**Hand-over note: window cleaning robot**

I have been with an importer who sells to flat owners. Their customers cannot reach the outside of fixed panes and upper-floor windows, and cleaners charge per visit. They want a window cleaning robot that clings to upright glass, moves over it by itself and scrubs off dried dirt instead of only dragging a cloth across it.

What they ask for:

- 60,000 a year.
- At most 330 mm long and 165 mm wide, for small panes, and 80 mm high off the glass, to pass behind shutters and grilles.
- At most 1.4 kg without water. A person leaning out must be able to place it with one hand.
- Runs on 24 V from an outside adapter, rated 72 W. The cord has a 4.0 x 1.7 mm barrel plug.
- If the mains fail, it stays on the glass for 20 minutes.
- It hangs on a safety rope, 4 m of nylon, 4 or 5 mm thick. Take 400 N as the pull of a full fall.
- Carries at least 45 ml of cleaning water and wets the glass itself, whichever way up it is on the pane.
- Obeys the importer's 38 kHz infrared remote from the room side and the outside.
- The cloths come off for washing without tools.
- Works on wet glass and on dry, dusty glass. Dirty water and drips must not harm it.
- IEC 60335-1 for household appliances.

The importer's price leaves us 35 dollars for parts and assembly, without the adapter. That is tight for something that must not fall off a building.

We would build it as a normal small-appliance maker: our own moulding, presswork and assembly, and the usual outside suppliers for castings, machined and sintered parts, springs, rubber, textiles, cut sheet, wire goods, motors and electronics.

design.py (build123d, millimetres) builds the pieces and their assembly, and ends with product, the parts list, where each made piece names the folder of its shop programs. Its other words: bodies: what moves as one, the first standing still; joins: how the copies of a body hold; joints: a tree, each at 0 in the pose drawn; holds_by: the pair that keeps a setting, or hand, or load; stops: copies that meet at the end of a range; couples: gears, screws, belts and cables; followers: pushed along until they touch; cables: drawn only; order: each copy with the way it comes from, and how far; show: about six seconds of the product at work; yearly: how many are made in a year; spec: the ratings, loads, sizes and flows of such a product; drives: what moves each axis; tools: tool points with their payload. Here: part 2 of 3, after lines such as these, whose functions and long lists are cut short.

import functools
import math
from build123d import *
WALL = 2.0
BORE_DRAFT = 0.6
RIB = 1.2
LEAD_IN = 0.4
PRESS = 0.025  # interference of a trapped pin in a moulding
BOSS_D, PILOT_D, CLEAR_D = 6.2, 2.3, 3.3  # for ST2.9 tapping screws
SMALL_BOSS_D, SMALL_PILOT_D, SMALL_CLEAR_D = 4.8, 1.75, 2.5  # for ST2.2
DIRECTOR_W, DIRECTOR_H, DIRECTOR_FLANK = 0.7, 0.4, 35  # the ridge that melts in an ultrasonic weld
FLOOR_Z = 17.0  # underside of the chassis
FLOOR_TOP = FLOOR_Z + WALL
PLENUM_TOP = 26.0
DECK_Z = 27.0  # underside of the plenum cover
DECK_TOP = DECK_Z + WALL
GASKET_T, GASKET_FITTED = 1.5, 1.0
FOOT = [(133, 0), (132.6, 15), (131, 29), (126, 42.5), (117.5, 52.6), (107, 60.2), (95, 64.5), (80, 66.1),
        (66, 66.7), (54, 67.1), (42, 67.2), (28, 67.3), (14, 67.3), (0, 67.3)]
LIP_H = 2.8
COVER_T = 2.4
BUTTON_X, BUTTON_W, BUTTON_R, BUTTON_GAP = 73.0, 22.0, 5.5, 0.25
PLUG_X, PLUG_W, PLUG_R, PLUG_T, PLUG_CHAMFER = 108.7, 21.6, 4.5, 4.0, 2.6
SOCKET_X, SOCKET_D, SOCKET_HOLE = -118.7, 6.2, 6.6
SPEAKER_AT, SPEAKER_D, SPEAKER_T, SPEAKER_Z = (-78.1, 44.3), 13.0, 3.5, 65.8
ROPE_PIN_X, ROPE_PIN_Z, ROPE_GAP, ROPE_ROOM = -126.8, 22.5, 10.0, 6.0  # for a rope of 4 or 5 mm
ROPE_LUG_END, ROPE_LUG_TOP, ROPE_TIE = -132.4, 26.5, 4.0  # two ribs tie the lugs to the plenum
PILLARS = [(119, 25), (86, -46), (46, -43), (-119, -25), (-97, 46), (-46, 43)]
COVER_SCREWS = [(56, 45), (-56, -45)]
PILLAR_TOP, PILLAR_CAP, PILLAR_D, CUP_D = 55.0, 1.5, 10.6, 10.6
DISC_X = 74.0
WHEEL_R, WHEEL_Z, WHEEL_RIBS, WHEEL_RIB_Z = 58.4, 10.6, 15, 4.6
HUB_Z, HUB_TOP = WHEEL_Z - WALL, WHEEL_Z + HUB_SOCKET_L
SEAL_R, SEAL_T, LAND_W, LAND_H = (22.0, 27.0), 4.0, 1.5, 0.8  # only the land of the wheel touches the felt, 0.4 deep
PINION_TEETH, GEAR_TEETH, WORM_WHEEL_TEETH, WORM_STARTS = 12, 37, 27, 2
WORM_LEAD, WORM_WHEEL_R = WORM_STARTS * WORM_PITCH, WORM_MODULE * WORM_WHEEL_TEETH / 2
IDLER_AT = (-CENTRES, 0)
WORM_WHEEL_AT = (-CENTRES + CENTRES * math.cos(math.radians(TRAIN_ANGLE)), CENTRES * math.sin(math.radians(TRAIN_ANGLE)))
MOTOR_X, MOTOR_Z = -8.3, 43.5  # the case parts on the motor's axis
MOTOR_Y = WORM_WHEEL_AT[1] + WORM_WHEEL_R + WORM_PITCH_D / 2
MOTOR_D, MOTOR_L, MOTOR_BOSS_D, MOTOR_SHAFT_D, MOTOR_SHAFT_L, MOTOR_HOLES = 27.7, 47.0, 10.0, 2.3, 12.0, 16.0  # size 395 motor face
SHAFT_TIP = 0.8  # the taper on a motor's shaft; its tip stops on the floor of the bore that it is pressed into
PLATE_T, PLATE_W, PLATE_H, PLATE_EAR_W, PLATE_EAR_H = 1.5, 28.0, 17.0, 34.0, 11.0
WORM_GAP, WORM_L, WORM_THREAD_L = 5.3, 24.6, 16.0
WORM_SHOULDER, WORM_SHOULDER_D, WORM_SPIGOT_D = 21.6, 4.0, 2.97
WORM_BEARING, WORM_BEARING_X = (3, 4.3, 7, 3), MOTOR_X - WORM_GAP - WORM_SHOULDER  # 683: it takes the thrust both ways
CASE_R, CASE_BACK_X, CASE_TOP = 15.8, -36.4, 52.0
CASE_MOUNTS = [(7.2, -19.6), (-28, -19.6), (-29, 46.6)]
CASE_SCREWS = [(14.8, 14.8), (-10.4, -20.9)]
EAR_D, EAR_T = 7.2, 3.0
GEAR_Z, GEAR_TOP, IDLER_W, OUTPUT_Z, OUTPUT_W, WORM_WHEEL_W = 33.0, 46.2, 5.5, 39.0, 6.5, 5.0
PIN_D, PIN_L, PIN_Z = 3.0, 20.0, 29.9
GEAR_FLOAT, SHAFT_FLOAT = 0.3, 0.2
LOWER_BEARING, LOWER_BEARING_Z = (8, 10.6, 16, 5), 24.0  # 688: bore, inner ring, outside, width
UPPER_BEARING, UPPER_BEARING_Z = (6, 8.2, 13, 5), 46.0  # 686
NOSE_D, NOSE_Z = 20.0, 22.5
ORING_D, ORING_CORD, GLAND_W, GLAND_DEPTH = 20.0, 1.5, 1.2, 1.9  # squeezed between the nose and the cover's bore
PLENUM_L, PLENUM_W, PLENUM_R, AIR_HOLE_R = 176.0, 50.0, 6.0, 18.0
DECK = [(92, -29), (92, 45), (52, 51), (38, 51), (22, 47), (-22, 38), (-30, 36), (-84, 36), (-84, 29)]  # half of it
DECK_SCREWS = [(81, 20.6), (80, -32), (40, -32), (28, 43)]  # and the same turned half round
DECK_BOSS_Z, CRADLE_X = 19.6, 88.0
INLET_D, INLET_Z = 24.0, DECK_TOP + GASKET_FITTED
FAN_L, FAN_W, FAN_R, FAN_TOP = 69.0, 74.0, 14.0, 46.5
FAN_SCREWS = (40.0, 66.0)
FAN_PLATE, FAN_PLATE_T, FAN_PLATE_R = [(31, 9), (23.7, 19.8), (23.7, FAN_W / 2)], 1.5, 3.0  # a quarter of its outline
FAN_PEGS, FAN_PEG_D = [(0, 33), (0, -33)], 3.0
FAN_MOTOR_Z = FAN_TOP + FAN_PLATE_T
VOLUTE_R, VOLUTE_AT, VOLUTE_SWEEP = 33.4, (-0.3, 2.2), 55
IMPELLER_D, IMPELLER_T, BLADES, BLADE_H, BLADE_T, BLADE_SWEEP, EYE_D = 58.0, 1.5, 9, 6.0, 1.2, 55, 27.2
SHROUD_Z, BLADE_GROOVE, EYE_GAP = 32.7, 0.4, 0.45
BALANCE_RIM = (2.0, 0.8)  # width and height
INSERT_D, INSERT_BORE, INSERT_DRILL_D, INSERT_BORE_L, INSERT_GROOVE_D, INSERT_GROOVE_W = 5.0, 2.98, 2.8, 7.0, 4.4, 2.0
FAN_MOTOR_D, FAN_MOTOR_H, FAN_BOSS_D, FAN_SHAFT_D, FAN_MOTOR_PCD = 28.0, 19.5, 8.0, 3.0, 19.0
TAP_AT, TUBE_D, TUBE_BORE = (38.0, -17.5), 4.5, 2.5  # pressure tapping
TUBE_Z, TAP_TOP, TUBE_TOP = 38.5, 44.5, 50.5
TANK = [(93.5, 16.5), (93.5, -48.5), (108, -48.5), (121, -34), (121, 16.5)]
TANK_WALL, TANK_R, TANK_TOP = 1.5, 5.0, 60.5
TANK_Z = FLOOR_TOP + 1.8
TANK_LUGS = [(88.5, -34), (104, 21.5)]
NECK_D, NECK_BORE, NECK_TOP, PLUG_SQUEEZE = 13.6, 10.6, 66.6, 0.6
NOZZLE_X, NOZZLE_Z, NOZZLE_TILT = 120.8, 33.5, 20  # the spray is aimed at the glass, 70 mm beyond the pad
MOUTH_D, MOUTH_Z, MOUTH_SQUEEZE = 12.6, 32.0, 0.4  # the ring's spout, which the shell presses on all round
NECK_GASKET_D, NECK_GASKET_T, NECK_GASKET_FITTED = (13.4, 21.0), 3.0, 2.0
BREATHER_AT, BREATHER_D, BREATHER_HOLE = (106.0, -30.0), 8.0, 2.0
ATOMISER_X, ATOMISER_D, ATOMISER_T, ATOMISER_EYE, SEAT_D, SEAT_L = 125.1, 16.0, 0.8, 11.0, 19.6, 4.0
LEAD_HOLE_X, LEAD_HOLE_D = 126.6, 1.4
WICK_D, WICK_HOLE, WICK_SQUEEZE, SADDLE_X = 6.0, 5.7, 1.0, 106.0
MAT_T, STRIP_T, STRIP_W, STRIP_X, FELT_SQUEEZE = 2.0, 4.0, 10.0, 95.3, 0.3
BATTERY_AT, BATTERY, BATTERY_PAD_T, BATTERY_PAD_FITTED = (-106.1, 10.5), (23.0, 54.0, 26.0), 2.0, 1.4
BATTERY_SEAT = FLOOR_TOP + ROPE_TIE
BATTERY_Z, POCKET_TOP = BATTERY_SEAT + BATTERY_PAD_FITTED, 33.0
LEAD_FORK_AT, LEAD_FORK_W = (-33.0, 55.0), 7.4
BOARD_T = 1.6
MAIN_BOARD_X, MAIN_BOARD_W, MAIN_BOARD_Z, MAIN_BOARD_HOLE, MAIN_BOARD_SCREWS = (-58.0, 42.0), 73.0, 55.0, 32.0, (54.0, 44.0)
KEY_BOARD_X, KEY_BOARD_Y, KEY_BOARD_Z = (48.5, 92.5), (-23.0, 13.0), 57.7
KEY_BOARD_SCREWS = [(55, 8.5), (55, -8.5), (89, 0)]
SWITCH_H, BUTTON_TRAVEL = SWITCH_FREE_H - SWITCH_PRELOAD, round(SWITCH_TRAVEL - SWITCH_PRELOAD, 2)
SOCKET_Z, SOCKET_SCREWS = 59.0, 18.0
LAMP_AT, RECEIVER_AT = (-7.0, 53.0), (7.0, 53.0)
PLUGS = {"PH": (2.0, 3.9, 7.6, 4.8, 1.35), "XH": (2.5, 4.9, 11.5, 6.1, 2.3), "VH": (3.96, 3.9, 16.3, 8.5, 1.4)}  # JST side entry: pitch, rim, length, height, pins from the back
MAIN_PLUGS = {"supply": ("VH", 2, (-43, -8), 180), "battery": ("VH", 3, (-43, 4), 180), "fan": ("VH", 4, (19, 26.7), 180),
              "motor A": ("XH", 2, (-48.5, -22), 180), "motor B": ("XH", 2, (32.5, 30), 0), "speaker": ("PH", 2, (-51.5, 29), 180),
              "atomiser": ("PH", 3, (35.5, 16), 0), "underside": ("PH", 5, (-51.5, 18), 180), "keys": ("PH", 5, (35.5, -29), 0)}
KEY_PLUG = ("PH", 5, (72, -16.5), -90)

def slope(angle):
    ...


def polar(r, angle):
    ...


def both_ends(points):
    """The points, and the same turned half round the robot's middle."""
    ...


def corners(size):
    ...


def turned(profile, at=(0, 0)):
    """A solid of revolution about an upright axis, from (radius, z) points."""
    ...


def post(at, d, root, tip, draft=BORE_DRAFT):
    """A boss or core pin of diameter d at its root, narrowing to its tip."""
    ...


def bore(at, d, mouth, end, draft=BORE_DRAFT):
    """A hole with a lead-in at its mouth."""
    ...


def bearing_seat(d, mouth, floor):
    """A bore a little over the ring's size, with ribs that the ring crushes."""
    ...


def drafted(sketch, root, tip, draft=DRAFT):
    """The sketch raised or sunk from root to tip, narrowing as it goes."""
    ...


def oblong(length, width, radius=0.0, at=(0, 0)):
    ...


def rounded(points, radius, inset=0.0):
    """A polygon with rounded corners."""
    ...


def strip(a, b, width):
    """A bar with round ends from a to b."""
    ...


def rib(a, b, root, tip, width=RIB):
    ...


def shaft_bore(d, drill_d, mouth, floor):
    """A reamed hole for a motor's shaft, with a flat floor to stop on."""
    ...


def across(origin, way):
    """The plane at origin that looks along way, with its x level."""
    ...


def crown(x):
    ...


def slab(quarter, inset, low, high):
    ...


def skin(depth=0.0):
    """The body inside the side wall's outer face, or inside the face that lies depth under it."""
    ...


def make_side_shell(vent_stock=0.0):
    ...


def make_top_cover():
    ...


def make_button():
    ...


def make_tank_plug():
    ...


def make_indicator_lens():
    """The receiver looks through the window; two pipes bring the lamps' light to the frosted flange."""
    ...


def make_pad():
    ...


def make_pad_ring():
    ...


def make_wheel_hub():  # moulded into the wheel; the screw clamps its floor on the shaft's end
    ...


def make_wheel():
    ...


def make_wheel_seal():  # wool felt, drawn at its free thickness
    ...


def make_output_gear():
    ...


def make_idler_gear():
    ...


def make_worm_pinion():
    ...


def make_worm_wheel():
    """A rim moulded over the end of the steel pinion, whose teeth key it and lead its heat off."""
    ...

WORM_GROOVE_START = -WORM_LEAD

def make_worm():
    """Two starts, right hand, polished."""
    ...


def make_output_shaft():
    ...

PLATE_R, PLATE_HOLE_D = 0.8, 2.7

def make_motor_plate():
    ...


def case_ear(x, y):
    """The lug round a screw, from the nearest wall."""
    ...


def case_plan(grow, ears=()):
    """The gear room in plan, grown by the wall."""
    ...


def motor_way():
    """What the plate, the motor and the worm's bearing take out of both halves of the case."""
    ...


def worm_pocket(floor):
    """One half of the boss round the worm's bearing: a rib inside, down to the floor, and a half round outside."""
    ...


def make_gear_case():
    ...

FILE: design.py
def make_gear_lid():
    roof, seat = CASE_TOP - WALL, UPPER_BEARING_Z + UPPER_BEARING[3] + SHAFT_FLOAT
    pins = (IDLER_AT, WORM_WHEEL_AT)
    with BuildPart() as lid:
        add(drafted(case_plan(WALL), MOTOR_Z, CASE_TOP, BORE_DRAFT))
        add([drafted(case_ear(*at), MOTOR_Z, MOTOR_Z + EAR_T, BORE_DRAFT) for at in CASE_MOUNTS + CASE_SCREWS])
        add(drafted(case_plan(0), MOTOR_Z, roof, BORE_DRAFT), mode=Mode.SUBTRACT)
        add(worm_pocket(roof))
        add(motor_way(), mode=Mode.SUBTRACT)
        add([post((0, 0), UPPER_BEARING[2] + 4, roof, GEAR_TOP + GEAR_FLOAT), post((0, 0), UPPER_BEARING[2] + 4, CASE_TOP, seat + WALL, 0)])
        add([post(at, 6.5, roof, GEAR_TOP + GEAR_FLOAT) for at in pins])
        add([bearing_seat(UPPER_BEARING[2], GEAR_TOP + GEAR_FLOAT, seat), post((0, 0), UPPER_BEARING[2] - 3, seat, seat + 0.6, 0)], mode=Mode.SUBTRACT)
        add([bore(at, PIN_D + 0.02, GEAR_TOP + GEAR_FLOAT, PIN_Z + PIN_L + 0.3, 0) for at in pins], mode=Mode.SUBTRACT)
        add([post(at, CLEAR_D, MOTOR_Z, MOTOR_Z + EAR_T, 0) for at in CASE_MOUNTS + CASE_SCREWS], mode=Mode.SUBTRACT)
    return lid.part


# ================================================================ chassis, plenum and fan
DISCS = both_ends([(DISC_X, 0)])
GEARBOX_MOUNTS = both_ends([(DISC_X + x, y) for x, y in CASE_MOUNTS])
LAMP_Z, LAMP_D, RECEIVER_D = FLOOR_Z + 7, 5.0, 8.0
ROPE_LUG_Y = (ROPE_GAP / 2, PIN_L / 2)


def rope_pin_way(length):
    return Solid.make_cylinder((PIN_D - PRESS) / 2, length, across((ROPE_PIN_X, -length / 2, ROPE_PIN_Z), (0, 1, 0)))


def make_chassis():
    (x, y), (long, wide, _) = BATTERY_AT, BATTERY
    lug_y, lug_w = sum(ROPE_LUG_Y) / 2, ROPE_LUG_Y[1] - ROPE_LUG_Y[0]
    rope_back = ROPE_PIN_X + PIN_D / 2 + ROPE_ROOM
    with BuildPart() as lip:
        add(slab(FOOT, WALL + 0.7, FLOOR_TOP, FLOOR_TOP + LIP_H))
        add(slab(FOOT, WALL + 0.7 + RIB, FLOOR_TOP, FLOOR_TOP + LIP_H), mode=Mode.SUBTRACT)
        add(drafted(oblong(20, 76, at=(ROPE_PIN_X, 0)), FLOOR_TOP, PLENUM_TOP, 0), mode=Mode.SUBTRACT)
    with BuildPart() as plenum:
        add(drafted(oblong(PLENUM_L + 2 * WALL, PLENUM_W + 2 * WALL, PLENUM_R + WALL), FLOOR_TOP, PLENUM_TOP))
        add(drafted(oblong(PLENUM_L, PLENUM_W, PLENUM_R), PLENUM_TOP, FLOOR_TOP), mode=Mode.SUBTRACT)
    with BuildPart() as pocket:
        add(drafted(oblong(long + 3.4, wide + 3.4, 2.5, BATTERY_AT), FLOOR_TOP, POCKET_TOP, BORE_DRAFT))
        add(drafted(oblong(long + 0.8, wide + 0.8, 1.2, BATTERY_AT), POCKET_TOP, FLOOR_TOP, BORE_DRAFT), mode=Mode.SUBTRACT)
    with BuildPart() as chassis:
        add(slab(FOOT, 0.3, FLOOR_Z, FLOOR_TOP))
        add(drafted(oblong(20, ROPE_GAP - 0.2, at=(rope_back - 10.1, 0)), FLOOR_Z, FLOOR_TOP, 0), mode=Mode.SUBTRACT)
        add([lip.part, plenum.part, pocket.part])
        for low, high in ((SEAL_R[0] - RIB - 0.1, SEAL_R[0] - 0.1), (SEAL_R[1] + 0.1, SEAL_R[1] + RIB + 0.1)):
            add([turned([(low, FLOOR_Z), (high, FLOOR_Z), (high, FLOOR_Z - 2.5), (low, FLOOR_Z - 2.5)], at) for at in DISCS])
        for side in (1, -1):
            add([rib((x0, side * (PLENUM_W / 2 + 1.2)), (x0, side * 59), FLOOR_TOP, FLOOR_TOP + 3.5) for x0 in (-66, -side * 30, side * 13, 66)])
            add(drafted(oblong(rope_back + 0.8 - ROPE_LUG_END, lug_w, at=((rope_back + 0.8 + ROPE_LUG_END) / 2, side * lug_y)), FLOOR_TOP, ROPE_LUG_TOP))
            add(drafted(oblong(-PLENUM_L / 2 - 1 - rope_back, ROPE_TIE, at=((rope_back - PLENUM_L / 2 - 1) / 2, side * lug_y)), FLOOR_TOP, BATTERY_SEAT))
            add(post((LEAD_FORK_AT[0], LEAD_FORK_AT[1] + side * LEAD_FORK_W / 2), 2.8, FLOOR_TOP, POCKET_TOP))
        add(rib((x - long / 2 - 0.3, y + 18), (x + long / 2 + 0.3, y + 18), FLOOR_TOP, BATTERY_SEAT))
        add(rib((TANK[1][0] + 6, TANK[1][1] - 2.4), (TANK[1][0] + 12, TANK[1][1] - 2.4), FLOOR_TOP, FLOOR_TOP + 2.5))  # the tank's guide
        add([post(at, PILLAR_D, FLOOR_TOP, PILLAR_TOP, 0.8) for at in PILLARS])
        add([post(at, BOSS_D, FLOOR_TOP, DECK_Z) for at in both_ends(DECK_SCREWS)])
        add([post(LAMP_AT, LAMP_D + 3.4, FLOOR_TOP, LAMP_Z + 1), post(RECEIVER_AT, RECEIVER_D + 3.4, FLOOR_TOP, LAMP_Z + 1)])
        add([post(at, PILLAR_D - 3.2, FLOOR_Z, PILLAR_TOP - PILLAR_CAP, 0.7) for at in PILLARS], mode=Mode.SUBTRACT)
        add([post(at, CLEAR_D, PILLAR_TOP - PILLAR_CAP, PILLAR_TOP, 0) for at in PILLARS], mode=Mode.SUBTRACT)
        add([bore(at, PILOT_D + 0.05, DECK_Z, FLOOR_TOP - 0.4) for at in both_ends(DECK_SCREWS)], mode=Mode.SUBTRACT)
        add([post(at, CLEAR_D, FLOOR_Z, FLOOR_TOP, 0) for at in TANK_LUGS], mode=Mode.SUBTRACT)
        add([post(LAMP_AT, LAMP_D + 0.25, LAMP_Z + 1, FLOOR_Z), post(RECEIVER_AT, RECEIVER_D + 0.25, LAMP_Z + 1, FLOOR_Z)], mode=Mode.SUBTRACT)
        with BuildSketch(Plane.XY.offset(FLOOR_Z)):
            with Locations(*DISCS):
                Circle(AIR_HOLE_R)
            Rectangle(PLENUM_L - 2, PLENUM_W, mode=Mode.INTERSECT)
        extrude(amount=WALL, mode=Mode.SUBTRACT)
        add(rope_pin_way(2 * ROPE_LUG_Y[1] + 2), mode=Mode.SUBTRACT)
    return chassis.part


GASKET_W = 4.0
PLENUM_GASKET = (PLENUM_L + WALL + GASKET_W, PLENUM_W + WALL + GASKET_W, PLENUM_R + (WALL + GASKET_W) / 2)


def make_plenum_gasket():  # drawn at its free thickness
    with BuildPart() as gasket:
        with BuildSketch():
            RectangleRounded(*PLENUM_GASKET)
            offset(amount=-GASKET_W, mode=Mode.SUBTRACT)
        extrude(amount=GASKET_T)
    return gasket.part


FAN_GASKET_D = (INLET_D + 2, INLET_D + 14)


def make_fan_gasket():  # drawn at its free thickness
    with BuildPart() as gasket:
        with BuildSketch():
            Circle(FAN_GASKET_D[1] / 2)
            Circle(FAN_GASKET_D[0] / 2, mode=Mode.SUBTRACT)
        extrude(amount=GASKET_T)
    return gasket.part


def make_plenum_cover():
    spigot = TUBE_BORE / 2 + 0.3
    with BuildPart() as cradle:
        add(rib((CRADLE_X, MOTOR_Y - 9), (CRADLE_X, MOTOR_Y + 9), DECK_TOP, DECK_TOP + 6, 1.6))
        add(Solid.make_cylinder(MOTOR_D / 2 + 0.05, 10, across((CRADLE_X - 5, MOTOR_Y, MOTOR_Z), (1, 0, 0))), mode=Mode.SUBTRACT)
    with BuildPart() as deck:
        add(drafted(rounded(both_ends(DECK), 3), DECK_Z, DECK_TOP, 0))
        with PolarLocations(0, 2):
            add(cradle.part)
        add([post(at, NOSE_D + 6, DECK_Z, DECK_Z - 1.5, 0) for at in DISCS])
        add([post(at, BOSS_D + 0.2, DECK_Z, DECK_BOSS_Z) for at in GEARBOX_MOUNTS + corners(FAN_SCREWS)])
        add([post(at, BOSS_D + 0.2, DECK_TOP, INLET_Z, 0) for at in corners(FAN_SCREWS)])
        add(post(TAP_AT, TUBE_D + 0.9, DECK_TOP, TUBE_Z))  # a standpipe, on whose shoulder the short tube stands stiff
        add(turned([(0, TUBE_Z), (spigot, TUBE_Z), (spigot - 0.05, TAP_TOP - 1.5), (TUBE_BORE / 2 - 0.1, TAP_TOP), (0, TAP_TOP)], TAP_AT))
        add([post(at, NOSE_D + 0.2, DECK_Z - 1.5, DECK_TOP, 0) for at in DISCS], mode=Mode.SUBTRACT)
        add([bore(at, NOSE_D + 2 * GLAND_W, DECK_TOP, DECK_TOP - GLAND_DEPTH, 0) for at in DISCS], mode=Mode.SUBTRACT)
        add([post((0, 0), INLET_D, DECK_Z, DECK_TOP, 0), post(TAP_AT, 2.4, DECK_Z, TUBE_Z - 1.5), post(TAP_AT, 1.3, TUBE_Z - 1.5, TAP_TOP, 0.5)], mode=Mode.SUBTRACT)
        add([bore(at, PILOT_D + 0.05, DECK_TOP, DECK_BOSS_Z + 1.2) for at in GEARBOX_MOUNTS], mode=Mode.SUBTRACT)
        add([bore(at, PILOT_D + 0.05, INLET_Z, DECK_BOSS_Z + 1.2) for at in corners(FAN_SCREWS)], mode=Mode.SUBTRACT)
        add([post(at, CLEAR_D, DECK_Z, DECK_TOP, 0) for at in both_ends(DECK_SCREWS)], mode=Mode.SUBTRACT)
    return deck.part


def make_fan_inlet():
    top, r = INLET_Z + WALL, INLET_D / 2
    with BuildPart() as inlet:
        add(drafted(oblong(FAN_L, FAN_W, FAN_R), INLET_Z, top, 0))
        add(post((0, 0), EYE_D - 2 * EYE_GAP, top, SHROUD_Z + 1.2, 0))
        add([post(at, 5.4, top, top + 1, 0) for at in corners(FAN_SCREWS)])
        add(turned([(0, INLET_Z), (r + 0.8, INLET_Z), (r, INLET_Z + 1), (r, SHROUD_Z + 1.2), (0, SHROUD_Z + 1.2)]), mode=Mode.SUBTRACT)
        add([post(at, CLEAR_D, INLET_Z, top + 1, 0) for at in corners(FAN_SCREWS)], mode=Mode.SUBTRACT)
    return inlet.part


FAN_MOTOR_SCREWS = [polar(FAN_MOTOR_PCD / 2, 90 + 120 * k) for k in range(3)]


def make_fan_housing():
    """Two volutes, each blowing toward the vents of one grip."""
    low, roof = INLET_Z + WALL, FAN_TOP - WALL
    with BuildSketch() as volute:
        with BuildLine():
            arc = CenterArc(VOLUTE_AT, VOLUTE_R, -VOLUTE_SWEEP, 2 * VOLUTE_SWEEP + 2)
        SlotArc(arc, 1.9)
    cutwater = tuple(Vector(VOLUTE_AT) + Vector(polar(VOLUTE_R, 1 - VOLUTE_SWEEP)))[:2]
    with BuildPart() as housing:
        add(drafted(oblong(FAN_L, FAN_W, FAN_R), roof, FAN_TOP, 0))
        with PolarLocations(0, 2):
            add(drafted(volute.sketch, roof, low, BORE_DRAFT))
            add(rib(cutwater, (FAN_SCREWS[0] / 2, -FAN_SCREWS[1] / 2), roof, low, 1.4))
        add([post(at, 7.8, roof, low) for at in corners(FAN_SCREWS)])
        add([post(at, BOSS_D, FAN_TOP, MAIN_BOARD_Z) for at in corners(MAIN_BOARD_SCREWS)])
        add([turned([(0, FAN_TOP), (FAN_PEG_D / 2, FAN_TOP), (FAN_PEG_D / 2, FAN_MOTOR_Z), (FAN_PEG_D / 2 - LEAD_IN, FAN_MOTOR_Z + 1), (0, FAN_MOTOR_Z + 1)], at) for at in FAN_PEGS])
        add([post(at, CLEAR_D + 0.3, low, FAN_TOP) for at in corners(FAN_SCREWS)], mode=Mode.SUBTRACT)
        add([bore(at, 5.6, low, low + 1.2, 0) for at in corners(FAN_SCREWS)], mode=Mode.SUBTRACT)
        add([bore(at, PILOT_D + 0.05, MAIN_BOARD_Z, FAN_TOP) for at in corners(MAIN_BOARD_SCREWS)], mode=Mode.SUBTRACT)
        add(bore((0, 0), IMPELLER_D + 1.4, FAN_TOP, roof, 0), mode=Mode.SUBTRACT)
    return housing.part


FAN_PLATE_OUTLINE = both_ends([*FAN_PLATE, *[(-x, y) for x, y in FAN_PLATE[::-1]]])
FAN_PLATE_HOLES = [(FAN_BOSS_D + 0.1, [(0, 0)]), (FAN_PEG_D + 0.1, FAN_PEGS), (PLATE_HOLE_D, FAN_MOTOR_SCREWS), (CLEAR_D, corners(FAN_SCREWS))]


def make_fan_plate():
    """Carries the motor and closes the housing. The air behind the impeller washes it: the motor's 5 W warm it by about 15 K."""
    with BuildPart() as plate:
        with BuildSketch():
            add(rounded(FAN_PLATE_OUTLINE, FAN_PLATE_R))
            for d, places in FAN_PLATE_HOLES:
                with Locations(*places):
                    Circle(d / 2, mode=Mode.SUBTRACT)
        extrude(amount=FAN_PLATE_T)
    return plate.part


BLADE_Z = SHROUD_Z + IMPELLER_T
IMPELLER_TOP = BLADE_Z + BLADE_H + IMPELLER_T
INSERT_Z, INSERT_L = BLADE_Z + 1, 8.5
FAN_SHAFT_Z = INSERT_Z + INSERT_L - INSERT_BORE_L


def blade(width):
    """Swept back against the anticlockwise turn."""
    inner, outer = EYE_D / 2 + 1.6, IMPELLER_D / 2 - 1.6
    with BuildSketch() as sketch:
        with BuildLine():
            arc = ThreePointArc(polar(inner, 0), polar((inner + outer) / 2, -BLADE_SWEEP * 0.55), polar(outer, -BLADE_SWEEP))
        SlotArc(arc, width)
    return sketch.sketch


def insert_profile():
    r, groove, low, high = INSERT_D / 2, INSERT_GROOVE_D / 2, (INSERT_L - INSERT_GROOVE_W) / 2, (INSERT_L + INSERT_GROOVE_W) / 2
    return [(r, INSERT_Z), *[(radius, INSERT_Z + z) for radius, z in ((r, low), (groove, low), (groove, high), (r, high), (r, INSERT_L))]]


def make_impeller_hub():  # knurled, and moulded into the impeller
    with BuildPart() as hub:
        add(turned([(0, INSERT_Z), *insert_profile(), (0, INSERT_Z + INSERT_L)]))
        add(shaft_bore(INSERT_BORE, INSERT_DRILL_D, INSERT_Z + INSERT_L, FAN_SHAFT_Z), mode=Mode.SUBTRACT)
    return hub.part


def make_impeller():
    """Drawn as moulded: the ridge on each blade melts into the shroud in the weld.

    On its motor it is balanced to G6.3, by paring the rim on its back and the shroud's edge."""
    disc, tip, rim = IMPELLER_TOP - IMPELLER_T, BLADE_Z - BLADE_GROOVE, IMPELLER_D / 2 - 0.3
    with BuildPart() as impeller:
        add(post((0, 0), IMPELLER_D, disc, IMPELLER_TOP, 0))
        with PolarLocations(0, BLADES):
            add(drafted(blade(BLADE_T), disc, tip, BORE_DRAFT))
            add(drafted(blade(DIRECTOR_W), tip, tip - DIRECTOR_H, DIRECTOR_FLANK))
        add(turned([(rim - BALANCE_RIM[0], IMPELLER_TOP), (rim, IMPELLER_TOP), (rim - 0.2, IMPELLER_TOP + BALANCE_RIM[1]), (rim - BALANCE_RIM[0] + 0.2, IMPELLER_TOP + BALANCE_RIM[1])]))
        add([post((0, 0), 2 * INSERT_D + 0.6, disc, INSERT_Z, 5), post((0, 0), 2 * INSERT_D, IMPELLER_TOP, INSERT_Z + INSERT_L, 0)])
        add(turned([(0, INSERT_Z), *insert_profile(), (0, INSERT_Z + INSERT_L)]), mode=Mode.SUBTRACT)
    return impeller.part


def make_impeller_shroud():
    with BuildPart() as shroud:
        add(turned([(EYE_D / 2, SHROUD_Z), (IMPELLER_D / 2, SHROUD_Z), (IMPELLER_D / 2, BLADE_Z), (EYE_D / 2, BLADE_Z)]))
        with PolarLocations(0, BLADES):
            add(drafted(blade(BLADE_T), BLADE_Z, BLADE_Z - BLADE_GROOVE, 0), mode=Mode.SUBTRACT)
    return shroud.part


# ================================================================ spray and battery
def along_nozzle(profile):
    return across((NOZZLE_X, 0, NOZZLE_Z), (1, 0, 0)) * turned(profile)


def make_tank():
    """Holds 52 ml."""
    roof, rib_y = TANK_TOP - TANK_WALL, (STRIP_W + RIB) / 2
    with BuildPart() as tank:
        add(drafted(rounded(TANK, TANK_R), TANK_Z, TANK_TOP))
        add(along_nozzle([(0, -1.2), (SEAT_D / 2 + 1.7, -1.2), (SEAT_D / 2 + 1.6, SEAT_L), (0, SEAT_L)]))
        add(post((PLUG_X, 0), NECK_D, TANK_TOP, NECK_TOP))
        add(drafted(rounded(TANK, TANK_R, TANK_WALL), TANK_Z, roof), mode=Mode.SUBTRACT)
        add([rib((STRIP_X - 0.2, y), (STRIP_X + STRIP_T - 1, y), roof, TANK_Z + MAT_T) for y in (rib_y, -rib_y)])
        add(bore((PLUG_X, 0), NECK_BORE + 0.1, NECK_TOP, roof), mode=Mode.SUBTRACT)
        add(post(BREATHER_AT, BREATHER_HOLE, roof, TANK_TOP, 0), mode=Mode.SUBTRACT)
        add(along_nozzle([(0, -3), (WICK_HOLE / 2, -3), (WICK_HOLE / 2, 0), (SEAT_D / 2 - 0.2, 0), (SEAT_D / 2 - 0.16, SEAT_L - LEAD_IN), (SEAT_D / 2 + 0.2, SEAT_L), (0, SEAT_L)]), mode=Mode.SUBTRACT)
    return tank.part


def make_neck_gasket():  # keeps spilt water out of the body; drawn at its free thickness
    return make_sleeve(*NECK_GASKET_D, NECK_GASKET_T)


TANK_LIP = TANK_WALL + 0.15


def make_tank_floor():
    """Drawn as moulded: the ridge all round melts into the tank's rim in the weld."""
    outer, top = (TANK_WALL - DIRECTOR_W) / 2, DIRECTOR_W - DIRECTOR_H * slope(DIRECTOR_FLANK)
    with BuildPart() as director:
        add(drafted(rounded(TANK, TANK_R, outer), TANK_Z, TANK_Z + DIRECTOR_H, DIRECTOR_FLANK))
        add(drafted(rounded(TANK, TANK_R, outer + top), TANK_Z + DIRECTOR_H, TANK_Z, DIRECTOR_FLANK), mode=Mode.SUBTRACT)
    with BuildPart() as floor:
        with BuildSketch(Plane.XY.offset(FLOOR_TOP)):
            add(rounded(TANK, TANK_R))
            add([strip(at, to, BOSS_D + 1) for at, to in zip(TANK_LUGS, [(TANK_LUGS[0][0] + 8, TANK_LUGS[0][1]), (TANK_LUGS[1][0], TANK_LUGS[1][1] - 8)])])
        extrude(amount=TANK_Z - FLOOR_TOP)
        add(drafted(rounded(TANK, TANK_R, TANK_LIP), TANK_Z, TANK_Z + 1.5, 0))
        add(drafted(rounded(TANK, TANK_R, TANK_LIP + RIB), TANK_Z, TANK_Z + 1.5, 0), mode=Mode.SUBTRACT)
        add(director.part)
        add([post(at, BOSS_D, TANK_Z, DECK_Z + 1) for at in TANK_LUGS])
        add(rib((SADDLE_X, -4.5), (SADDLE_X, 4.5), TANK_Z, NOZZLE_Z - 0.5))
        add(Solid.make_cylinder(WICK_D / 2, 4, across((SADDLE_X - 2, 0, NOZZLE_Z), (1, 0, 0))), mode=Mode.SUBTRACT)
        add([bore(at, PILOT_D + 0.05, FLOOR_TOP, DECK_Z + 1) for at in TANK_LUGS], mode=Mode.SUBTRACT)
    return floor.part


MAT_INSET, MAT_SLOT = TANK_LIP + RIB - FELT_SQUEEZE, (3.2, 12.0, 1.0)
WICK_STRIP = (TANK_TOP - TANK_WALL - TANK_Z - MAT_T + FELT_SQUEEZE, STRIP_W + 2 * FELT_SQUEEZE, 1.0)


def make_wick_mat():
    """Covers the tank's floor, and so stands in the water whichever way the robot lies on the pane."""
    with BuildPart() as mat:
        with BuildSketch():
            add(rounded(TANK, TANK_R, MAT_INSET))
            add(oblong(*MAT_SLOT, (SADDLE_X, 0)), mode=Mode.SUBTRACT)
        extrude(amount=MAT_T)
    return mat.part


def make_wick_strip():
    """Leads the water from the mat to the wick, and is the cushion that presses the wick on the atomiser."""
    with BuildPart() as felt:
        with BuildSketch():
            RectangleRounded(*WICK_STRIP)
        extrude(amount=STRIP_T)
    return felt.part


def on_atomiser(side):
    """The plane of the disc's front (1) or back (-1) face."""
    out, down = polar(1, NOZZLE_TILT)
    return across((ATOMISER_X, 0, NOZZLE_Z), (out, 0, -down)).offset(side * ATOMISER_T / 2)


def lead_hole(length=SEAT_D):
    return Solid.make_cylinder(LEAD_HOLE_D / 2, length, across((LEAD_HOLE_X, 0, NOZZLE_Z), (0, 1, 0)))

def make_atomiser_ring():
    """Holds the disc tilted toward the glass. Its spout seals on the shell, so that what drips runs outside; the leads' hole is closed with silicone."""
    r, length = SEAT_D / 2, FOOT[0][0] - NOZZLE_X
    with BuildPart() as ring:
        add(along_nozzle([(ATOMISER_EYE / 2, 0), (r - LEAD_IN, 0), (r, LEAD_IN), (r, length), (ATOMISER_EYE / 2, length)]))
        add(along_nozzle([(0, 0), (r - 1, 0), (r - 1, length), (0, length)]).split(on_atomiser(-1)))
        add(skin(WALL - MOUTH_SQUEEZE), mode=Mode.INTERSECT)
        with BuildSketch(on_atomiser(1)):
            Circle(ATOMISER_EYE / 2)
        with BuildSketch(across((FOOT[0][0] - WALL + MOUTH_SQUEEZE, 0, MOUTH_Z), (1, 0, 0))):
            Circle(MOUTH_D / 2)
        loft(mode=Mode.SUBTRACT)
        with BuildSketch(on_atomiser(-1)):
            Circle(ATOMISER_D / 2)
        extrude(amount=ATOMISER_T, mode=Mode.SUBTRACT)
        add(lead_hole(), mode=Mode.SUBTRACT)
    return ring.part


def make_wick():
    """Its end is cut to the disc's tilt."""
    with BuildPart() as wick:
        with BuildSketch(across((STRIP_X + STRIP_T - WICK_SQUEEZE, 0, NOZZLE_Z), (1, 0, 0))):
            Circle(WICK_D / 2)
        extrude(amount=FOOT[0][0] - STRIP_X)
        split(bisect_by=on_atomiser(-1), keep=Keep.BOTTOM)
    return wick.part


BATTERY_PAD = (BATTERY[0] - 4, BATTERY[1] - 6, 2.0)


def make_battery_pad():
    with BuildPart() as pad:
        with BuildSketch():
            RectangleRounded(*BATTERY_PAD)
        extrude(amount=BATTERY_PAD_T)
    return pad.part


# ================================================================ boards
BOARD_R, VH_HOLE = 3.0, 1.7


def make_main_board():
    x0, x1 = MAIN_BOARD_X
    with BuildPart() as board:
        with BuildSketch():
            add(oblong(x1 - x0, MAIN_BOARD_W, BOARD_R, ((x0 + x1) / 2, 0)))
            Circle(MAIN_BOARD_HOLE / 2, mode=Mode.SUBTRACT)
            with Locations(*corners(MAIN_BOARD_SCREWS)):
                Circle(3.2 / 2, mode=Mode.SUBTRACT)
            for series, ways, at, mouth in MAIN_PLUGS.values():
                if series == "VH":
                    with Locations(Pos(at) * Rot(0, 0, mouth)), GridLocations(1, PLUGS[series][0], 1, ways):
                        Circle(VH_HOLE / 2, mode=Mode.SUBTRACT)
        extrude(amount=BOARD_T)
    return board.part


def make_button_board():
    (x0, x1), (y0, y1) = KEY_BOARD_X, KEY_BOARD_Y
    with BuildPart() as board:
        with BuildSketch():
            add(oblong(x1 - x0, y1 - y0, BOARD_R, ((x0 + x1) / 2, (y0 + y1) / 2)))
            with Locations(*KEY_BOARD_SCREWS):
                Circle(2.4 / 2, mode=Mode.SUBTRACT)
        extrude(amount=BOARD_T)
    return board.part


def make_screw(d, length, head_d, head_h, point):
    """A pan head with a cross recess."""
    with BuildPart() as screw:
        add(turned([(0, -length), (d / 2 - min(point, d * 0.4), -length), (d / 2, point - length), (d / 2, 0), (head_d / 2, 0), (head_d / 2, head_h * 0.5), (head_d * 0.32, head_h), (0, head_h)]))
        with BuildSketch(Plane.XY.offset(head_h)):
            Rectangle(head_d * 0.5, d * 0.22)
            Rectangle(d * 0.22, head_d * 0.5)
        extrude(amount=-head_h * 0.6, mode=Mode.SUBTRACT)
    return screw.part


def make_sleeve(inside, outside, length):
    """A washer, a bearing's ring or a tube."""
    with BuildPart() as sleeve:
        with BuildSketch():
            Circle(outside / 2)
            Circle(inside / 2, mode=Mode.SUBTRACT)
        extrude(amount=length)
    return sleeve.part


def make_rod(d, length, end=0.3):
    with BuildPart() as rod:
        Cylinder(d / 2, length, align=(Align.CENTER, Align.CENTER, Align.MIN))
        chamfer(rod.edges().filter_by(GeomType.CIRCLE), end)
    return rod.part


def make_o_ring():
    with BuildPart() as ring:
        Torus((ORING_D + ORING_CORD) / 2, ORING_CORD / 2)
    return ring.part


MOTOR_TAGS = [(0, side * 10.5) for side in (1, -1)]
MOTOR_TAG_L, MOTOR_CAP_D, MOTOR_CAP_L = 3.5, 8.0, 2.5


def motor_shaft(d, tip, tail):
    """Its tail stands out at the back, where the anvil takes the force of pressing off the bearings."""
    return turned([(0, tip), (d / 2 - 0.3, tip), (d / 2, tip + math.copysign(SHAFT_TIP, tail - tip)), (d / 2, tail), (0, tail)])


def make_drive_motor():
    r, cap, back = MOTOR_D / 2, MOTOR_CAP_D / 2, -MOTOR_L - MOTOR_CAP_L
    with BuildPart() as motor:
        add(turned([(0, 2), (MOTOR_BOSS_D / 2, 2), (MOTOR_BOSS_D / 2, 0), (r - 1, 0), (r, -1), (r, -MOTOR_L), (cap, -MOTOR_L), (cap, back), (0, back)]))
        add([drafted(oblong(2.8, 0.5, at=at), -MOTOR_L, -MOTOR_L - MOTOR_TAG_L, 0) for at in MOTOR_TAGS])
        add([post((0, 0), MOTOR_SHAFT_D + 0.06, 2, back, 0), post((0, 0), 19.6, -5.9, 5.9 - MOTOR_L, 0)], mode=Mode.SUBTRACT)
        add([post((side * MOTOR_HOLES / 2, 0), 2.5, 0, -4.5, 0) for side in (1, -1)], mode=Mode.SUBTRACT)
    return motor.part


def make_drive_rotor():
    with BuildPart() as rotor:
        add([motor_shaft(MOTOR_SHAFT_D, MOTOR_SHAFT_L, -MOTOR_L - MOTOR_CAP_L - 0.5), post((0, 0), 19, -6, 6 - MOTOR_L, 0)])
    return rotor.part


def make_fan_motor():
    r = FAN_MOTOR_D / 2
    with BuildPart() as motor:
        add(turned([(0, -WALL), (FAN_BOSS_D / 2, -WALL), (FAN_BOSS_D / 2, 0), (r, 0), (r, FAN_MOTOR_H - 1), (r - 1, FAN_MOTOR_H), (0, FAN_MOTOR_H)]))
        add([post((0, 0), FAN_SHAFT_D + 0.06, -WALL, FAN_MOTOR_H, 0), post((0, 0), 16.6, 4.9, FAN_MOTOR_H - 3.9, 0)], mode=Mode.SUBTRACT)
        add([post(at, 2.5, 0, 4.5, 0) for at in FAN_MOTOR_SCREWS], mode=Mode.SUBTRACT)
    return motor.part


def make_fan_rotor():
    with BuildPart() as rotor:
        add([motor_shaft(FAN_SHAFT_D, FAN_SHAFT_Z - FAN_MOTOR_Z, FAN_MOTOR_H + 0.3), post((0, 0), 16, 5, FAN_MOTOR_H - 4, 0)])
    return rotor.part


def make_battery():
    with BuildPart() as battery:
        Box(*BATTERY, align=(Align.CENTER, Align.CENTER, Align.MIN))
        fillet(battery.edges(), 1.5)
    return battery.part


SOCKET_BODY = (7.2, 9.0, 11.0)
SOCKET_SHOULDER = crown(SOCKET_X) - COVER_T - 0.6


def make_socket():
    """For a 4.0 x 1.7 barrel plug."""
    mouth = crown(SOCKET_X)
    with BuildPart() as socket:
        add(drafted(oblong(*SOCKET_BODY[:2], 1), SOCKET_SHOULDER - SOCKET_BODY[2], SOCKET_SHOULDER, 0))
        add(post((0, 0), SOCKET_D, SOCKET_SHOULDER, mouth, 0))
        add(drafted(strip((2, -SOCKET_SCREWS / 2), (2, SOCKET_SCREWS / 2), 5.2), SOCKET_Z - 1.2, SOCKET_Z, 0))
        add([post((2, side * SOCKET_SCREWS / 2), SMALL_CLEAR_D, SOCKET_Z - 1.2, SOCKET_Z, 0) for side in (1, -1)], mode=Mode.SUBTRACT)
        add(turned([(0.82, mouth - 10), (2.05, mouth - 10), (2.05, mouth), (0, mouth), (0, mouth - 2), (0.82, mouth - 2.5)]), mode=Mode.SUBTRACT)
    return socket.part


def make_switch():
    with BuildPart() as switch:
        add(drafted(oblong(6, 6, 0.4), 0, 3.5, 0))
        add([post((0, 0), 3.6, 2.9, 3.5, 0), post((0, 0), 4.5, 2 - BUTTON_TRAVEL, 2.9, 0)], mode=Mode.SUBTRACT)
    return switch.part


def make_switch_plunger():
    with BuildPart() as plunger:
        add([post((0, 0), 3.5, 2, SWITCH_H, 0), post((0, 0), 4.4, 2, 2.9, 0)])
    return plunger.part


def make_plug(series, ways):
    """A JST header with its keyed plug in it; the mouth faces +x, the pins stand on x = 0."""
    pitch, rim, length, height, back = PLUGS[series]
    width = (ways - 1) * pitch + rim
    with BuildPart() as plug:
        add(drafted(oblong(length, width, at=(length / 2 - back, 0)), 0, height, 0))
        add(drafted(oblong(2, width - 0.2, at=(length - back + 1, 0)), 0.4, height - 0.4, 0))
        add(drafted(oblong(3, width - 3, at=(length - back - 1.5, 0)), height - 0.6, height, 0), mode=Mode.SUBTRACT)
    return plug.part


PORT_L = 6.0


def make_pressure_sensor():
    r, tip = TUBE_BORE / 2 + 0.25, MAIN_BOARD_Z - TUBE_TOP + PORT_L - 1
    with BuildPart() as sensor:
        add(drafted(oblong(7, 7, 0.5), 0, MAIN_BOARD_Z - TUBE_TOP - 1, 0))
        add(turned([(0, 0), (r, 0), (r, tip - 1), (r - 0.5, tip), (0, tip)]))
        add(post((0, 0), 1, 2, tip, 0), mode=Mode.SUBTRACT)
    return sensor.part


def make_lamp():
    with BuildPart() as lamp:
        add(turned([(0, 0), (2.9, 0), (2.9, 1), (LAMP_D / 2, 1), (LAMP_D / 2, 6.1), (0, 6.1)]))
        with Locations((0, 0, 6.1)):
            Sphere(LAMP_D / 2)
        add(drafted(oblong(3, 0.5), 0, -4, 0))
    return lamp.part


def make_receiver():
    with BuildPart() as receiver:
        add(turned([(0, -1), (RECEIVER_D / 2 + 1, -1), (RECEIVER_D / 2 + 1, 1), (RECEIVER_D / 2, 1), (RECEIVER_D / 2, 8), (RECEIVER_D / 2 - 1.5, 9), (0, 9)]))
    return receiver.part


# ================================================================ places
def meshed(angle, centre, teeth, other, other_teeth):
    """The angle of the gear at other, when the one at centre stands at angle."""
    line = math.degrees(math.atan2(other[1] - centre[1], other[0] - centre[0]))
    return line + 180 + 180 / other_teeth - (angle - line) * teeth / other_teeth


IDLER_ANGLE = meshed(0, (0, 0), GEAR_TEETH, IDLER_AT, PINION_TEETH)
WORM_WHEEL_ANGLE = meshed(IDLER_ANGLE, IDLER_AT, GEAR_TEETH, WORM_WHEEL_AT, PINION_TEETH)
WORM_TOOTH_Z = MOTOR_X - WORM_GAP - WORM_WHEEL_AT[0] + WORM_WHEEL_R * math.radians(WORM_WHEEL_ANGLE - 90)
WORM_ANGLE = (WORM_GROOVE_START - WORM_TOOTH_Z) / WORM_LEAD * 360 % 360
ENDS = [Pos(-DISC_X, 0, 0) * Rot(0, 0, 180), Pos(DISC_X, 0, 0)]  # disc A, disc B
MOTOR_PLACE = Plane((MOTOR_X, MOTOR_Y, MOTOR_Z), x_dir=(0, -1, 0), z_dir=(-1, 0, 0)).location
STRIP_PLACE = Plane((STRIP_X, 0, TANK_TOP - TANK_WALL - WICK_STRIP[0] / 2), x_dir=(0, 0, 1), z_dir=(1, 0, 0)).location
UPSIDE_DOWN = Rot(180, 0, 0)
MAIN_BOARD_TOP, KEY_BOARD_TOP = MAIN_BOARD_Z + BOARD_T, KEY_BOARD_Z + BOARD_T


def plug_place(plug, z=MAIN_BOARD_TOP):
    return Pos(*plug[2], z) * Rot(0, 0, plug[3])


def plugs(series, ways):
    places = [plug_place(p) for p in MAIN_PLUGS.values() if p[:2] == (series, ways)]
    return places + [plug_place(KEY_PLUG, KEY_BOARD_TOP)] * (KEY_PLUG[:2] == (series, ways))


def copies(shape, places):
    return [place * shape for place in places]


def at_ends(shape, *places):
    """Copies in both disc drives, those of A first."""
    return [end * place * shape for end in ENDS for place in places or [Location()]]


def spots(points, z, turn=Location()):
    return [Pos(x, y, z) * turn for x, y in points]


if __name__ == "__main__":
    screw = make_screw(2.9, 9.5, 5.5, 2.4, 2.3)
    long_screw = make_screw(2.9, 25, 5.5, 2.4, 2.3)
    small_screw = make_screw(2.2, 6.5, 4.2, 1.8, 1.75)
    motor_screw = make_screw(2.5, 5, 5, 2.1, 0.3)
    pin = make_rod(PIN_D, PIN_L)
    assembly = Compound(children=[
        Location() * make_chassis(),  # Chassis-1
        Location() * make_side_shell(),  # Side shell-1
        Location() * make_top_cover(),  # Top cover-1
        Location() * make_button(),  # Button-1
        Location() * make_indicator_lens(),  # Indicator lens-1
        Location() * make_tank_plug(),  # Tank plug-1
        *at_ends(make_pad()),  # Pad
        *at_ends(make_pad_ring()),  # Pad ring
        *at_ends(make_wheel()),  # Wheel
        *at_ends(make_wheel_hub()),  # Wheel hub
        *at_ends(make_sleeve(4.3, 9, 0.8), Pos(0, 0, HUB_Z - 0.8)),  # Wheel washer
        *at_ends(make_screw(4, 10, 8, 3.1, 0.5), Pos(0, 0, HUB_Z - 0.8) * UPSIDE_DOWN),  # Wheel screw
        *at_ends(make_wheel_seal(), Pos(0, 0, FLOOR_Z - SEAL_T)),  # Wheel seal
        *at_ends(make_gear_case()),  # Gear case
        *at_ends(make_gear_lid()),  # Gear lid
        *at_ends(make_output_shaft()),  # Output shaft
        *at_ends(make_output_gear(), Pos(0, 0, OUTPUT_Z)),  # Output gear
        *at_ends(make_idler_gear(), Pos(*IDLER_AT, GEAR_Z) * Rot(0, 0, IDLER_ANGLE)),  # Idler gear
        *at_ends(make_worm_pinion(), Pos(*WORM_WHEEL_AT, GEAR_Z) * Rot(0, 0, WORM_WHEEL_ANGLE)),  # Worm pinion
        *at_ends(make_worm_wheel(), Pos(*WORM_WHEEL_AT, GEAR_Z) * Rot(0, 0, WORM_WHEEL_ANGLE)),  # Worm wheel
        *at_ends(pin, *spots([IDLER_AT, WORM_WHEEL_AT], PIN_Z)),  # Gear pin
        *at_ends(make_sleeve(*LOWER_BEARING[:2], LOWER_BEARING[3]), Pos(0, 0, LOWER_BEARING_Z)),  # Lower bearing inner ring
        *at_ends(make_sleeve(LOWER_BEARING[1] + 0.2, *LOWER_BEARING[2:]), Pos(0, 0, LOWER_BEARING_Z)),  # Lower bearing outer ring
        *at_ends(make_sleeve(*UPPER_BEARING[:2], UPPER_BEARING[3]), Pos(0, 0, UPPER_BEARING_Z)),  # Upper bearing inner ring
        *at_ends(make_sleeve(UPPER_BEARING[1] + 0.2, *UPPER_BEARING[2:]), Pos(0, 0, UPPER_BEARING_Z)),  # Upper bearing outer ring
        *at_ends(make_drive_motor(), MOTOR_PLACE),  # Drive motor
        *at_ends(make_drive_rotor(), MOTOR_PLACE),  # Drive rotor
        *at_ends(make_motor_plate(), MOTOR_PLACE),  # Motor plate
        *at_ends(motor_screw, *[MOTOR_PLACE * Pos(side * MOTOR_HOLES / 2, 0, PLATE_T) for side in (1, -1)]),  # Motor screw
        *at_ends(make_worm(), MOTOR_PLACE * Pos(0, 0, WORM_GAP) * Rot(0, 0, WORM_ANGLE)),  # Worm
        *at_ends(make_sleeve(*WORM_BEARING[:2], WORM_BEARING[3]), MOTOR_PLACE * Pos(0, 0, WORM_GAP + WORM_SHOULDER)),  # Worm bearing inner ring
        *at_ends(make_sleeve(WORM_BEARING[1] + 0.2, *WORM_BEARING[2:]), MOTOR_PLACE * Pos(0, 0, WORM_GAP + WORM_SHOULDER)),  # Worm bearing outer ring
        *at_ends(screw, *spots(CASE_SCREWS, MOTOR_Z + EAR_T)),  # Lid screw
        *at_ends(long_screw, *spots(CASE_MOUNTS, MOTOR_Z + EAR_T)),  # Gearbox screw
        *at_ends(make_o_ring(), Pos(0, 0, DECK_TOP - GLAND_DEPTH + ORING_CORD / 2)),  # O-ring
        Location() * make_plenum_cover(),  # Plenum cover-1
        Pos(0, 0, DECK_Z - GASKET_T) * make_plenum_gasket(),  # Plenum gasket-1
        *copies(screw, spots(both_ends(DECK_SCREWS), DECK_TOP)),  # Plenum screw
        Pos(0, 0, DECK_TOP) * make_fan_gasket(),  # Fan gasket-1
        Location() * make_fan_inlet(),  # Fan inlet-1
        Location() * make_fan_housing(),  # Fan housing-1
        Location() * make_impeller(),  # Impeller-1
        Location() * make_impeller_hub(),  # Impeller hub-1
        Location() * make_impeller_shroud(),  # Impeller shroud-1
        Pos(0, 0, FAN_TOP) * make_fan_plate(),  # Fan plate-1
        Pos(0, 0, FAN_MOTOR_Z) * make_fan_motor(),  # Fan motor-1
        Pos(0, 0, FAN_MOTOR_Z) * make_fan_rotor(),  # Fan rotor-1
        *copies(motor_screw, spots(FAN_MOTOR_SCREWS, FAN_TOP, UPSIDE_DOWN)),  # Fan motor screw
        *copies(long_screw, spots(corners(FAN_SCREWS), FAN_MOTOR_Z)),  # Fan screw
        Pos(0, 0, MAIN_BOARD_Z) * make_main_board(),  # Main board-1
        *copies(screw, spots(corners(MAIN_BOARD_SCREWS), MAIN_BOARD_TOP)),  # Board screw
        Pos(*TAP_AT, MAIN_BOARD_Z) * UPSIDE_DOWN * make_pressure_sensor(),  # Pressure sensor-1
        Pos(*TAP_AT, TUBE_Z) * make_sleeve(TUBE_BORE, TUBE_D, TUBE_TOP - TUBE_Z),  # Pressure tube-1
        *copies(make_plug("VH", 2), plugs("VH", 2)),  # Supply plug
        *copies(make_plug("VH", 3), plugs("VH", 3)),  # Battery plug
        *copies(make_plug("VH", 4), plugs("VH", 4)),  # Fan plug
        *copies(make_plug("XH", 2), plugs("XH", 2)),  # Motor plug
        *copies(make_plug("PH", 3), plugs("PH", 3)),  # Atomiser plug
        *copies(make_plug("PH", 2), plugs("PH", 2)),  # Two-way plug
        *copies(make_plug("PH", 5), plugs("PH", 5)),  # Five-way plug
        Pos(0, 0, KEY_BOARD_Z) * make_button_board(),  # Button board-1
        Pos(BUTTON_X, 0, KEY_BOARD_TOP) * make_switch(),  # Switch-1
        Pos(BUTTON_X, 0, KEY_BOARD_TOP) * make_switch_plunger(),  # Switch plunger-1
        *copies(small_screw, spots(KEY_BOARD_SCREWS, KEY_BOARD_Z, UPSIDE_DOWN)),  # Button board screw
        Pos(SOCKET_X, 0, 0) * make_socket(),  # Power socket-1
        *copies(small_screw, spots([(SOCKET_X + 2, side * SOCKET_SCREWS / 2) for side in (1, -1)], SOCKET_Z - 1.2, UPSIDE_DOWN)),  # Socket screw
        Pos(*SPEAKER_AT, SPEAKER_Z - SPEAKER_T) * make_rod(SPEAKER_D, SPEAKER_T),  # Speaker-1
        Pos(*LAMP_AT, LAMP_Z + 2) * UPSIDE_DOWN * make_lamp(),  # Underside LED-1
        Pos(*RECEIVER_AT, LAMP_Z + 2) * UPSIDE_DOWN * make_receiver(),  # Infrared receiver-1
        Pos(*BATTERY_AT, BATTERY_Z) * make_battery(),  # Battery-1
        *copies(make_battery_pad(), [Pos(*BATTERY_AT, z) for z in (BATTERY_SEAT, BATTERY_Z + BATTERY[2])]),  # Battery pad
        Location() * make_tank(),  # Tank-1
        Location() * make_tank_floor(),  # Tank floor-1
        Pos(PLUG_X, 0, TANK_TOP) * make_neck_gasket(),  # Neck gasket-1
        Pos(*BREATHER_AT, TANK_TOP) * make_rod(BREATHER_D, 0.3, 0.05),  # Tank breather-1
        *copies(screw, spots(TANK_LUGS, FLOOR_Z, UPSIDE_DOWN)),  # Tank screw
        Location() * make_atomiser_ring(),  # Atomiser ring-1
        on_atomiser(-1).location * make_rod(ATOMISER_D, ATOMISER_T, 0.1),  # Atomiser-1
        Location() * make_wick(),  # Wick-1
        Pos(0, 0, TANK_Z) * make_wick_mat(),  # Wick mat-1
        STRIP_PLACE * make_wick_strip(),  # Wick strip-1
        across((ROPE_PIN_X, -PIN_L / 2, ROPE_PIN_Z), (0, 1, 0)).location * pin,  # Rope pin-1
        *copies(screw, spots(COVER_SCREWS, PILLAR_TOP, UPSIDE_DOWN)),  # Cover screw
        *copies(screw, spots(PILLARS, PILLAR_TOP - PILLAR_CAP, UPSIDE_DOWN)),  # Shell screw
    ])


# ================================================================ harness
UP, DOWN = [0, 0, 1], [0, 0, -1]
RED, BLACK, YELLOW, BLUE, WHITE = "red plastic", "black plastic", "yellow plastic", "blue plastic", "white plastic"


def contacts(plug, z=MAIN_BOARD_TOP):
    """Where the wires leave a plug, from right to left, and the way they leave."""
    pitch, _, length, height, back = PLUGS[plug[0]]
    return [((plug_place(plug, z) * Pos(length - back + 2, (k - (plug[1] - 1) / 2) * pitch, height / 2)).position, Vector(polar(1, plug[3]))) for k in range(plug[1])]


def loom(plug, way, ends, colours, d=1.1):
    """Wires side by side from a plug of the main board, along a way, each to its own end: the points that it passes alone, its terminal and the way it enters."""
    wires, way = [], [Vector(p) for p in way]
    starts = contacts(MAIN_PLUGS[plug])
    for k, ((start, leaves), (*alone, end, enters), colour) in enumerate(zip(starts, ends, colours)):
        line = [starts[len(starts) // 2][0], *way, Vector(ends[len(ends) // 2][0])]
        through = [(start, leaves)]
        for before, p, after in zip(line, way, line[2:]):
            heading = ((p - before).normalized() + (after - p).normalized()).normalized()
            through.append((p + Vector(-heading.Y, heading.X).normalized() * (k - (len(ends) - 1) / 2) * (d + 0.1), heading))
        tail = [through[-1][0], *map(Vector, alone), Vector(end)]
        through += [(p, ((p - before).normalized() + (after - p).normalized()).normalized()) for before, p, after in zip(tail, tail[1:], tail[2:])]
        through.append((Vector(end), Vector(enters).normalized()))
        wires.append({"d": d, "finish": colour, "through": [["frame", [round(v, 2) for v in p], [round(v, 3) for v in h]] for p, h in through]})
    return wires


def motor_loom(plug, side, way):
    """Over the motor to its upper tag, and round its end cap to the lower one."""
    x, (_, tag) = DISC_X + MOTOR_X + MOTOR_L + MOTOR_TAG_L - 1, MOTOR_TAGS[0]
    upper = [(x - 2, MOTOR_Y + 0.5, MOTOR_Z + 15.5), (x, MOTOR_Y, MOTOR_Z + tag + 0.25), (0, 0, -1)]
    lower = [(x - 2, MOTOR_Y + 5, MOTOR_Z + 14.5), (x, MOTOR_Y + 7, MOTOR_Z + 7), (x, MOTOR_Y + 7, MOTOR_Z - 4), (x, MOTOR_Y + 1.4, MOTOR_Z - tag), (0, -1, -0.4)]
    at_end = lambda points: [(side * x, side * y, z) for x, y, z in points]
    return loom(plug, at_end([*way, (106, MOTOR_Y + 1.5, 60.5)]), [at_end(upper), at_end(lower)], (RED, BLACK), 1.2)


battery_side = BATTERY_AT[0] + BATTERY[0] / 2
harness = [  # the three leads to the cover lie in service loops; bare ends are soldered, with a dab of glue as relief
    *loom("supply", [(-68, -9, 59), (-81, -11, 56), (-90, -3, 56), (-84, 6, 57.5), (-75, 2, 62.5), (-73, -9, 64.5), (-82, -14, 63), (-90, -7, 61.5), (-95, 0, 58.5), (-104, 0, 55.5)],
          [((SOCKET_X + SOCKET_BODY[0] / 2, y, 55), (-1, 0, 0)) for y in (1.5, -1.5)], (RED, BLACK), 1.6),
    *loom("battery", [(-68, 8, 59.5), (-77, 21, 56), (-85, 28.5, 47)], [((battery_side, y, 42), (-1, 0, 0)) for y in (31, 29, 27)], (RED, YELLOW, BLACK), 1.6),
    *loom("fan", [(-6, 26, 62), (-12, 19.5, 63.5)], [((*polar(FAN_MOTOR_D / 2, a), 64), polar(-1, a)) for a in (136, 129, 122, 115)], (RED, BLACK, BLUE, YELLOW), 1.5),
    *motor_loom("motor A", -1, [(70, 25, 60), (88, MOTOR_Y, 60.5)]), *motor_loom("motor B", 1, [(62, 31, 60), (88, MOTOR_Y, 60.5)]),
    *loom("speaker", [(-66, 30, 57), (-73, 32, 48), (-81, 36, 38), (-84, 46, 33), (-74, 53, 33), (-65, 49, 40), (-67, 43, 49), (-75, 43, 54)],
          [((SPEAKER_AT[0] + k, SPEAKER_AT[1] + k, SPEAKER_Z - SPEAKER_T), UP) for k in (1.5, -1.5)], (RED, BLACK), 0.8),
    *loom("atomiser", [(70, 16.5, 57), (94, 18.6, 55), (110, 18.4, 52), (119, 17.4, 44), (125, 16, 36), (LEAD_HOLE_X, 12.5, NOZZLE_Z)],
          [((LEAD_HOLE_X, SEAT_D / 2 - 0.5, NOZZLE_Z + dz), (on_atomiser(1).origin.X + 0.3, y, NOZZLE_Z + dz), (-0.4, -1, 0)) for y, dz in ((5, 0.3), (4.4, -0.3))], (RED, BLACK), 0.6),
    *loom("underside", [(-65, 20, 58), (-66, 28, 50), (-60, 38, 42), (-56, 48, 34), (-46, 55, 29), (*LEAD_FORK_AT, 28), (-20, 55, 33)],
          [*[((RECEIVER_AT[0], RECEIVER_AT[1] + k, LAMP_Z + 3), (0.5, 0, -1)) for k in (-3, -1.8, -0.6)],
           *[((LAMP_AT[0] + k, LAMP_AT[1], LAMP_Z + 6), (1, -0.3, -0.6)) for k in (-1.2, 1.2)]], (RED, BLACK, YELLOW, BLUE, WHITE), 0.8),
    *loom("keys", [(54, -30, 57), (66, -31, 48), (76, -36, 38), (74, -49, 35), (63, -52, 40), (58, -45, 49), (65, -42, 57), (72, -36, 61)],
          [(p, -h) for p, h in contacts(KEY_PLUG, KEY_BOARD_TOP)[::-1]], (RED, BLACK, YELLOW, BLUE, WHITE), 0.8),
]


# ================================================================ the product
def named(piece, *numbers):
    return [f"{piece}-{n}" for n in numbers]


def made(material, finish, name, **more):
    return {name: {"folder": name.lower().replace(" ", "_"), "material": material, "finish": finish, **more}}


def put(names, way=UP, travel=40, **more):
    return {"put": [names] if isinstance(names, str) else names, "from": way, "travel": travel, **more}


def gearbox_steps(n):
    front, pair = [3 - 2 * n, 0, 0], (2 * n - 1, 2 * n)
    motor = [{"put": [f"Drive motor-{n}", f"Drive rotor-{n}"]}, put(f"Motor plate-{n}", front), put(named("Motor screw", *pair), front),
             put(f"Worm-{n}", front), put([f"Worm bearing outer ring-{n}", f"Worm bearing inner ring-{n}"], front),
             {"group": f"worm wheel {n}", "steps": [{"put": [f"Worm pinion-{n}"]}, put(f"Worm wheel-{n}")]}, put(f"@worm wheel {n}", [0, 3 - 2 * n, 0])]
    return {"group": f"gearbox {n}", "steps": [
        {"put": [f"Gear case-{n}"]}, put(named("Gear pin", *pair)), put([f"Lower bearing outer ring-{n}", f"Lower bearing inner ring-{n}"]),
        put(f"Output shaft-{n}", travel=50), put(f"Idler gear-{n}"), put(f"Output gear-{n}"),
        {"group": f"motor {n}", "steps": motor}, put(f"@motor {n}"),  # worm and wheel go down together, in mesh
        put([f"Upper bearing outer ring-{n}", f"Upper bearing inner ring-{n}"]), put(f"Gear lid-{n}"), put(named("Lid screw", *pair))]}  # greased before the lid


def drive_joints(n, disc):
    end, (at, idler, wheel, motor) = ENDS[n - 1], [(0, 0, WHEEL_Z), (*IDLER_AT, GEAR_Z), (*WORM_WHEEL_AT, GEAR_Z), (MOTOR_X, MOTOR_Y, MOTOR_Z)]
    rows = (("disc", at, UP), ("idler", idler, UP), ("worm wheel", wheel, UP), ("motor", motor, [3 - 2 * n, 0, 0]))
    return [{"name": f"{name} {disc}", "type": "hinge", "on": "frame", "moves": f"{name} {disc}", "at": list((end * Pos(p)).position), "axis": axis} for name, p, axis in rows]


DRIVES = ((1, "A"), (2, "B"))
DISC_TORQUE = 1.5
STEP, WIPE = 15, 300  # degrees that the pivot disc and the wiping disc turn in one step
DRIVE_MOTOR = "DC motor RS-395 24 V 21 W, 9000 rpm free, 20 mN m at 7600 rpm"
FAN_MOTOR = "brushless motor 28 mm 40 W, speed held to 25000 rpm from 12 V up to 24 V, with driver and ball bearings"
SWITCH = "soft tactile switch 6 x 6 x 5, 1.3 mm travel, 5 N, with its own spring"
PLUG_COPIES = ["Supply plug-1", "Battery plug-1", "Fan plug-1", *named("Motor plug", 1, 2), "Atomiser plug-1", "Two-way plug-1", *named("Five-way plug", 1, 2)]

product = {
    "name": "Twin-disc window cleaning robot",
    "yearly": 60000,
    "pieces": {
        **made("ABS", "white plastic", "Top cover"), **made("ABS", "white plastic", "Side shell"), **made("PC-ABS", "#55585b plastic", "Chassis"),
        **made("ABS", "#9a9c9d plastic", "Button"), **made("PC", "#6b7479 plastic", "Indicator lens"), **made("silicone", "#8d8f90 rubber", "Tank plug"),
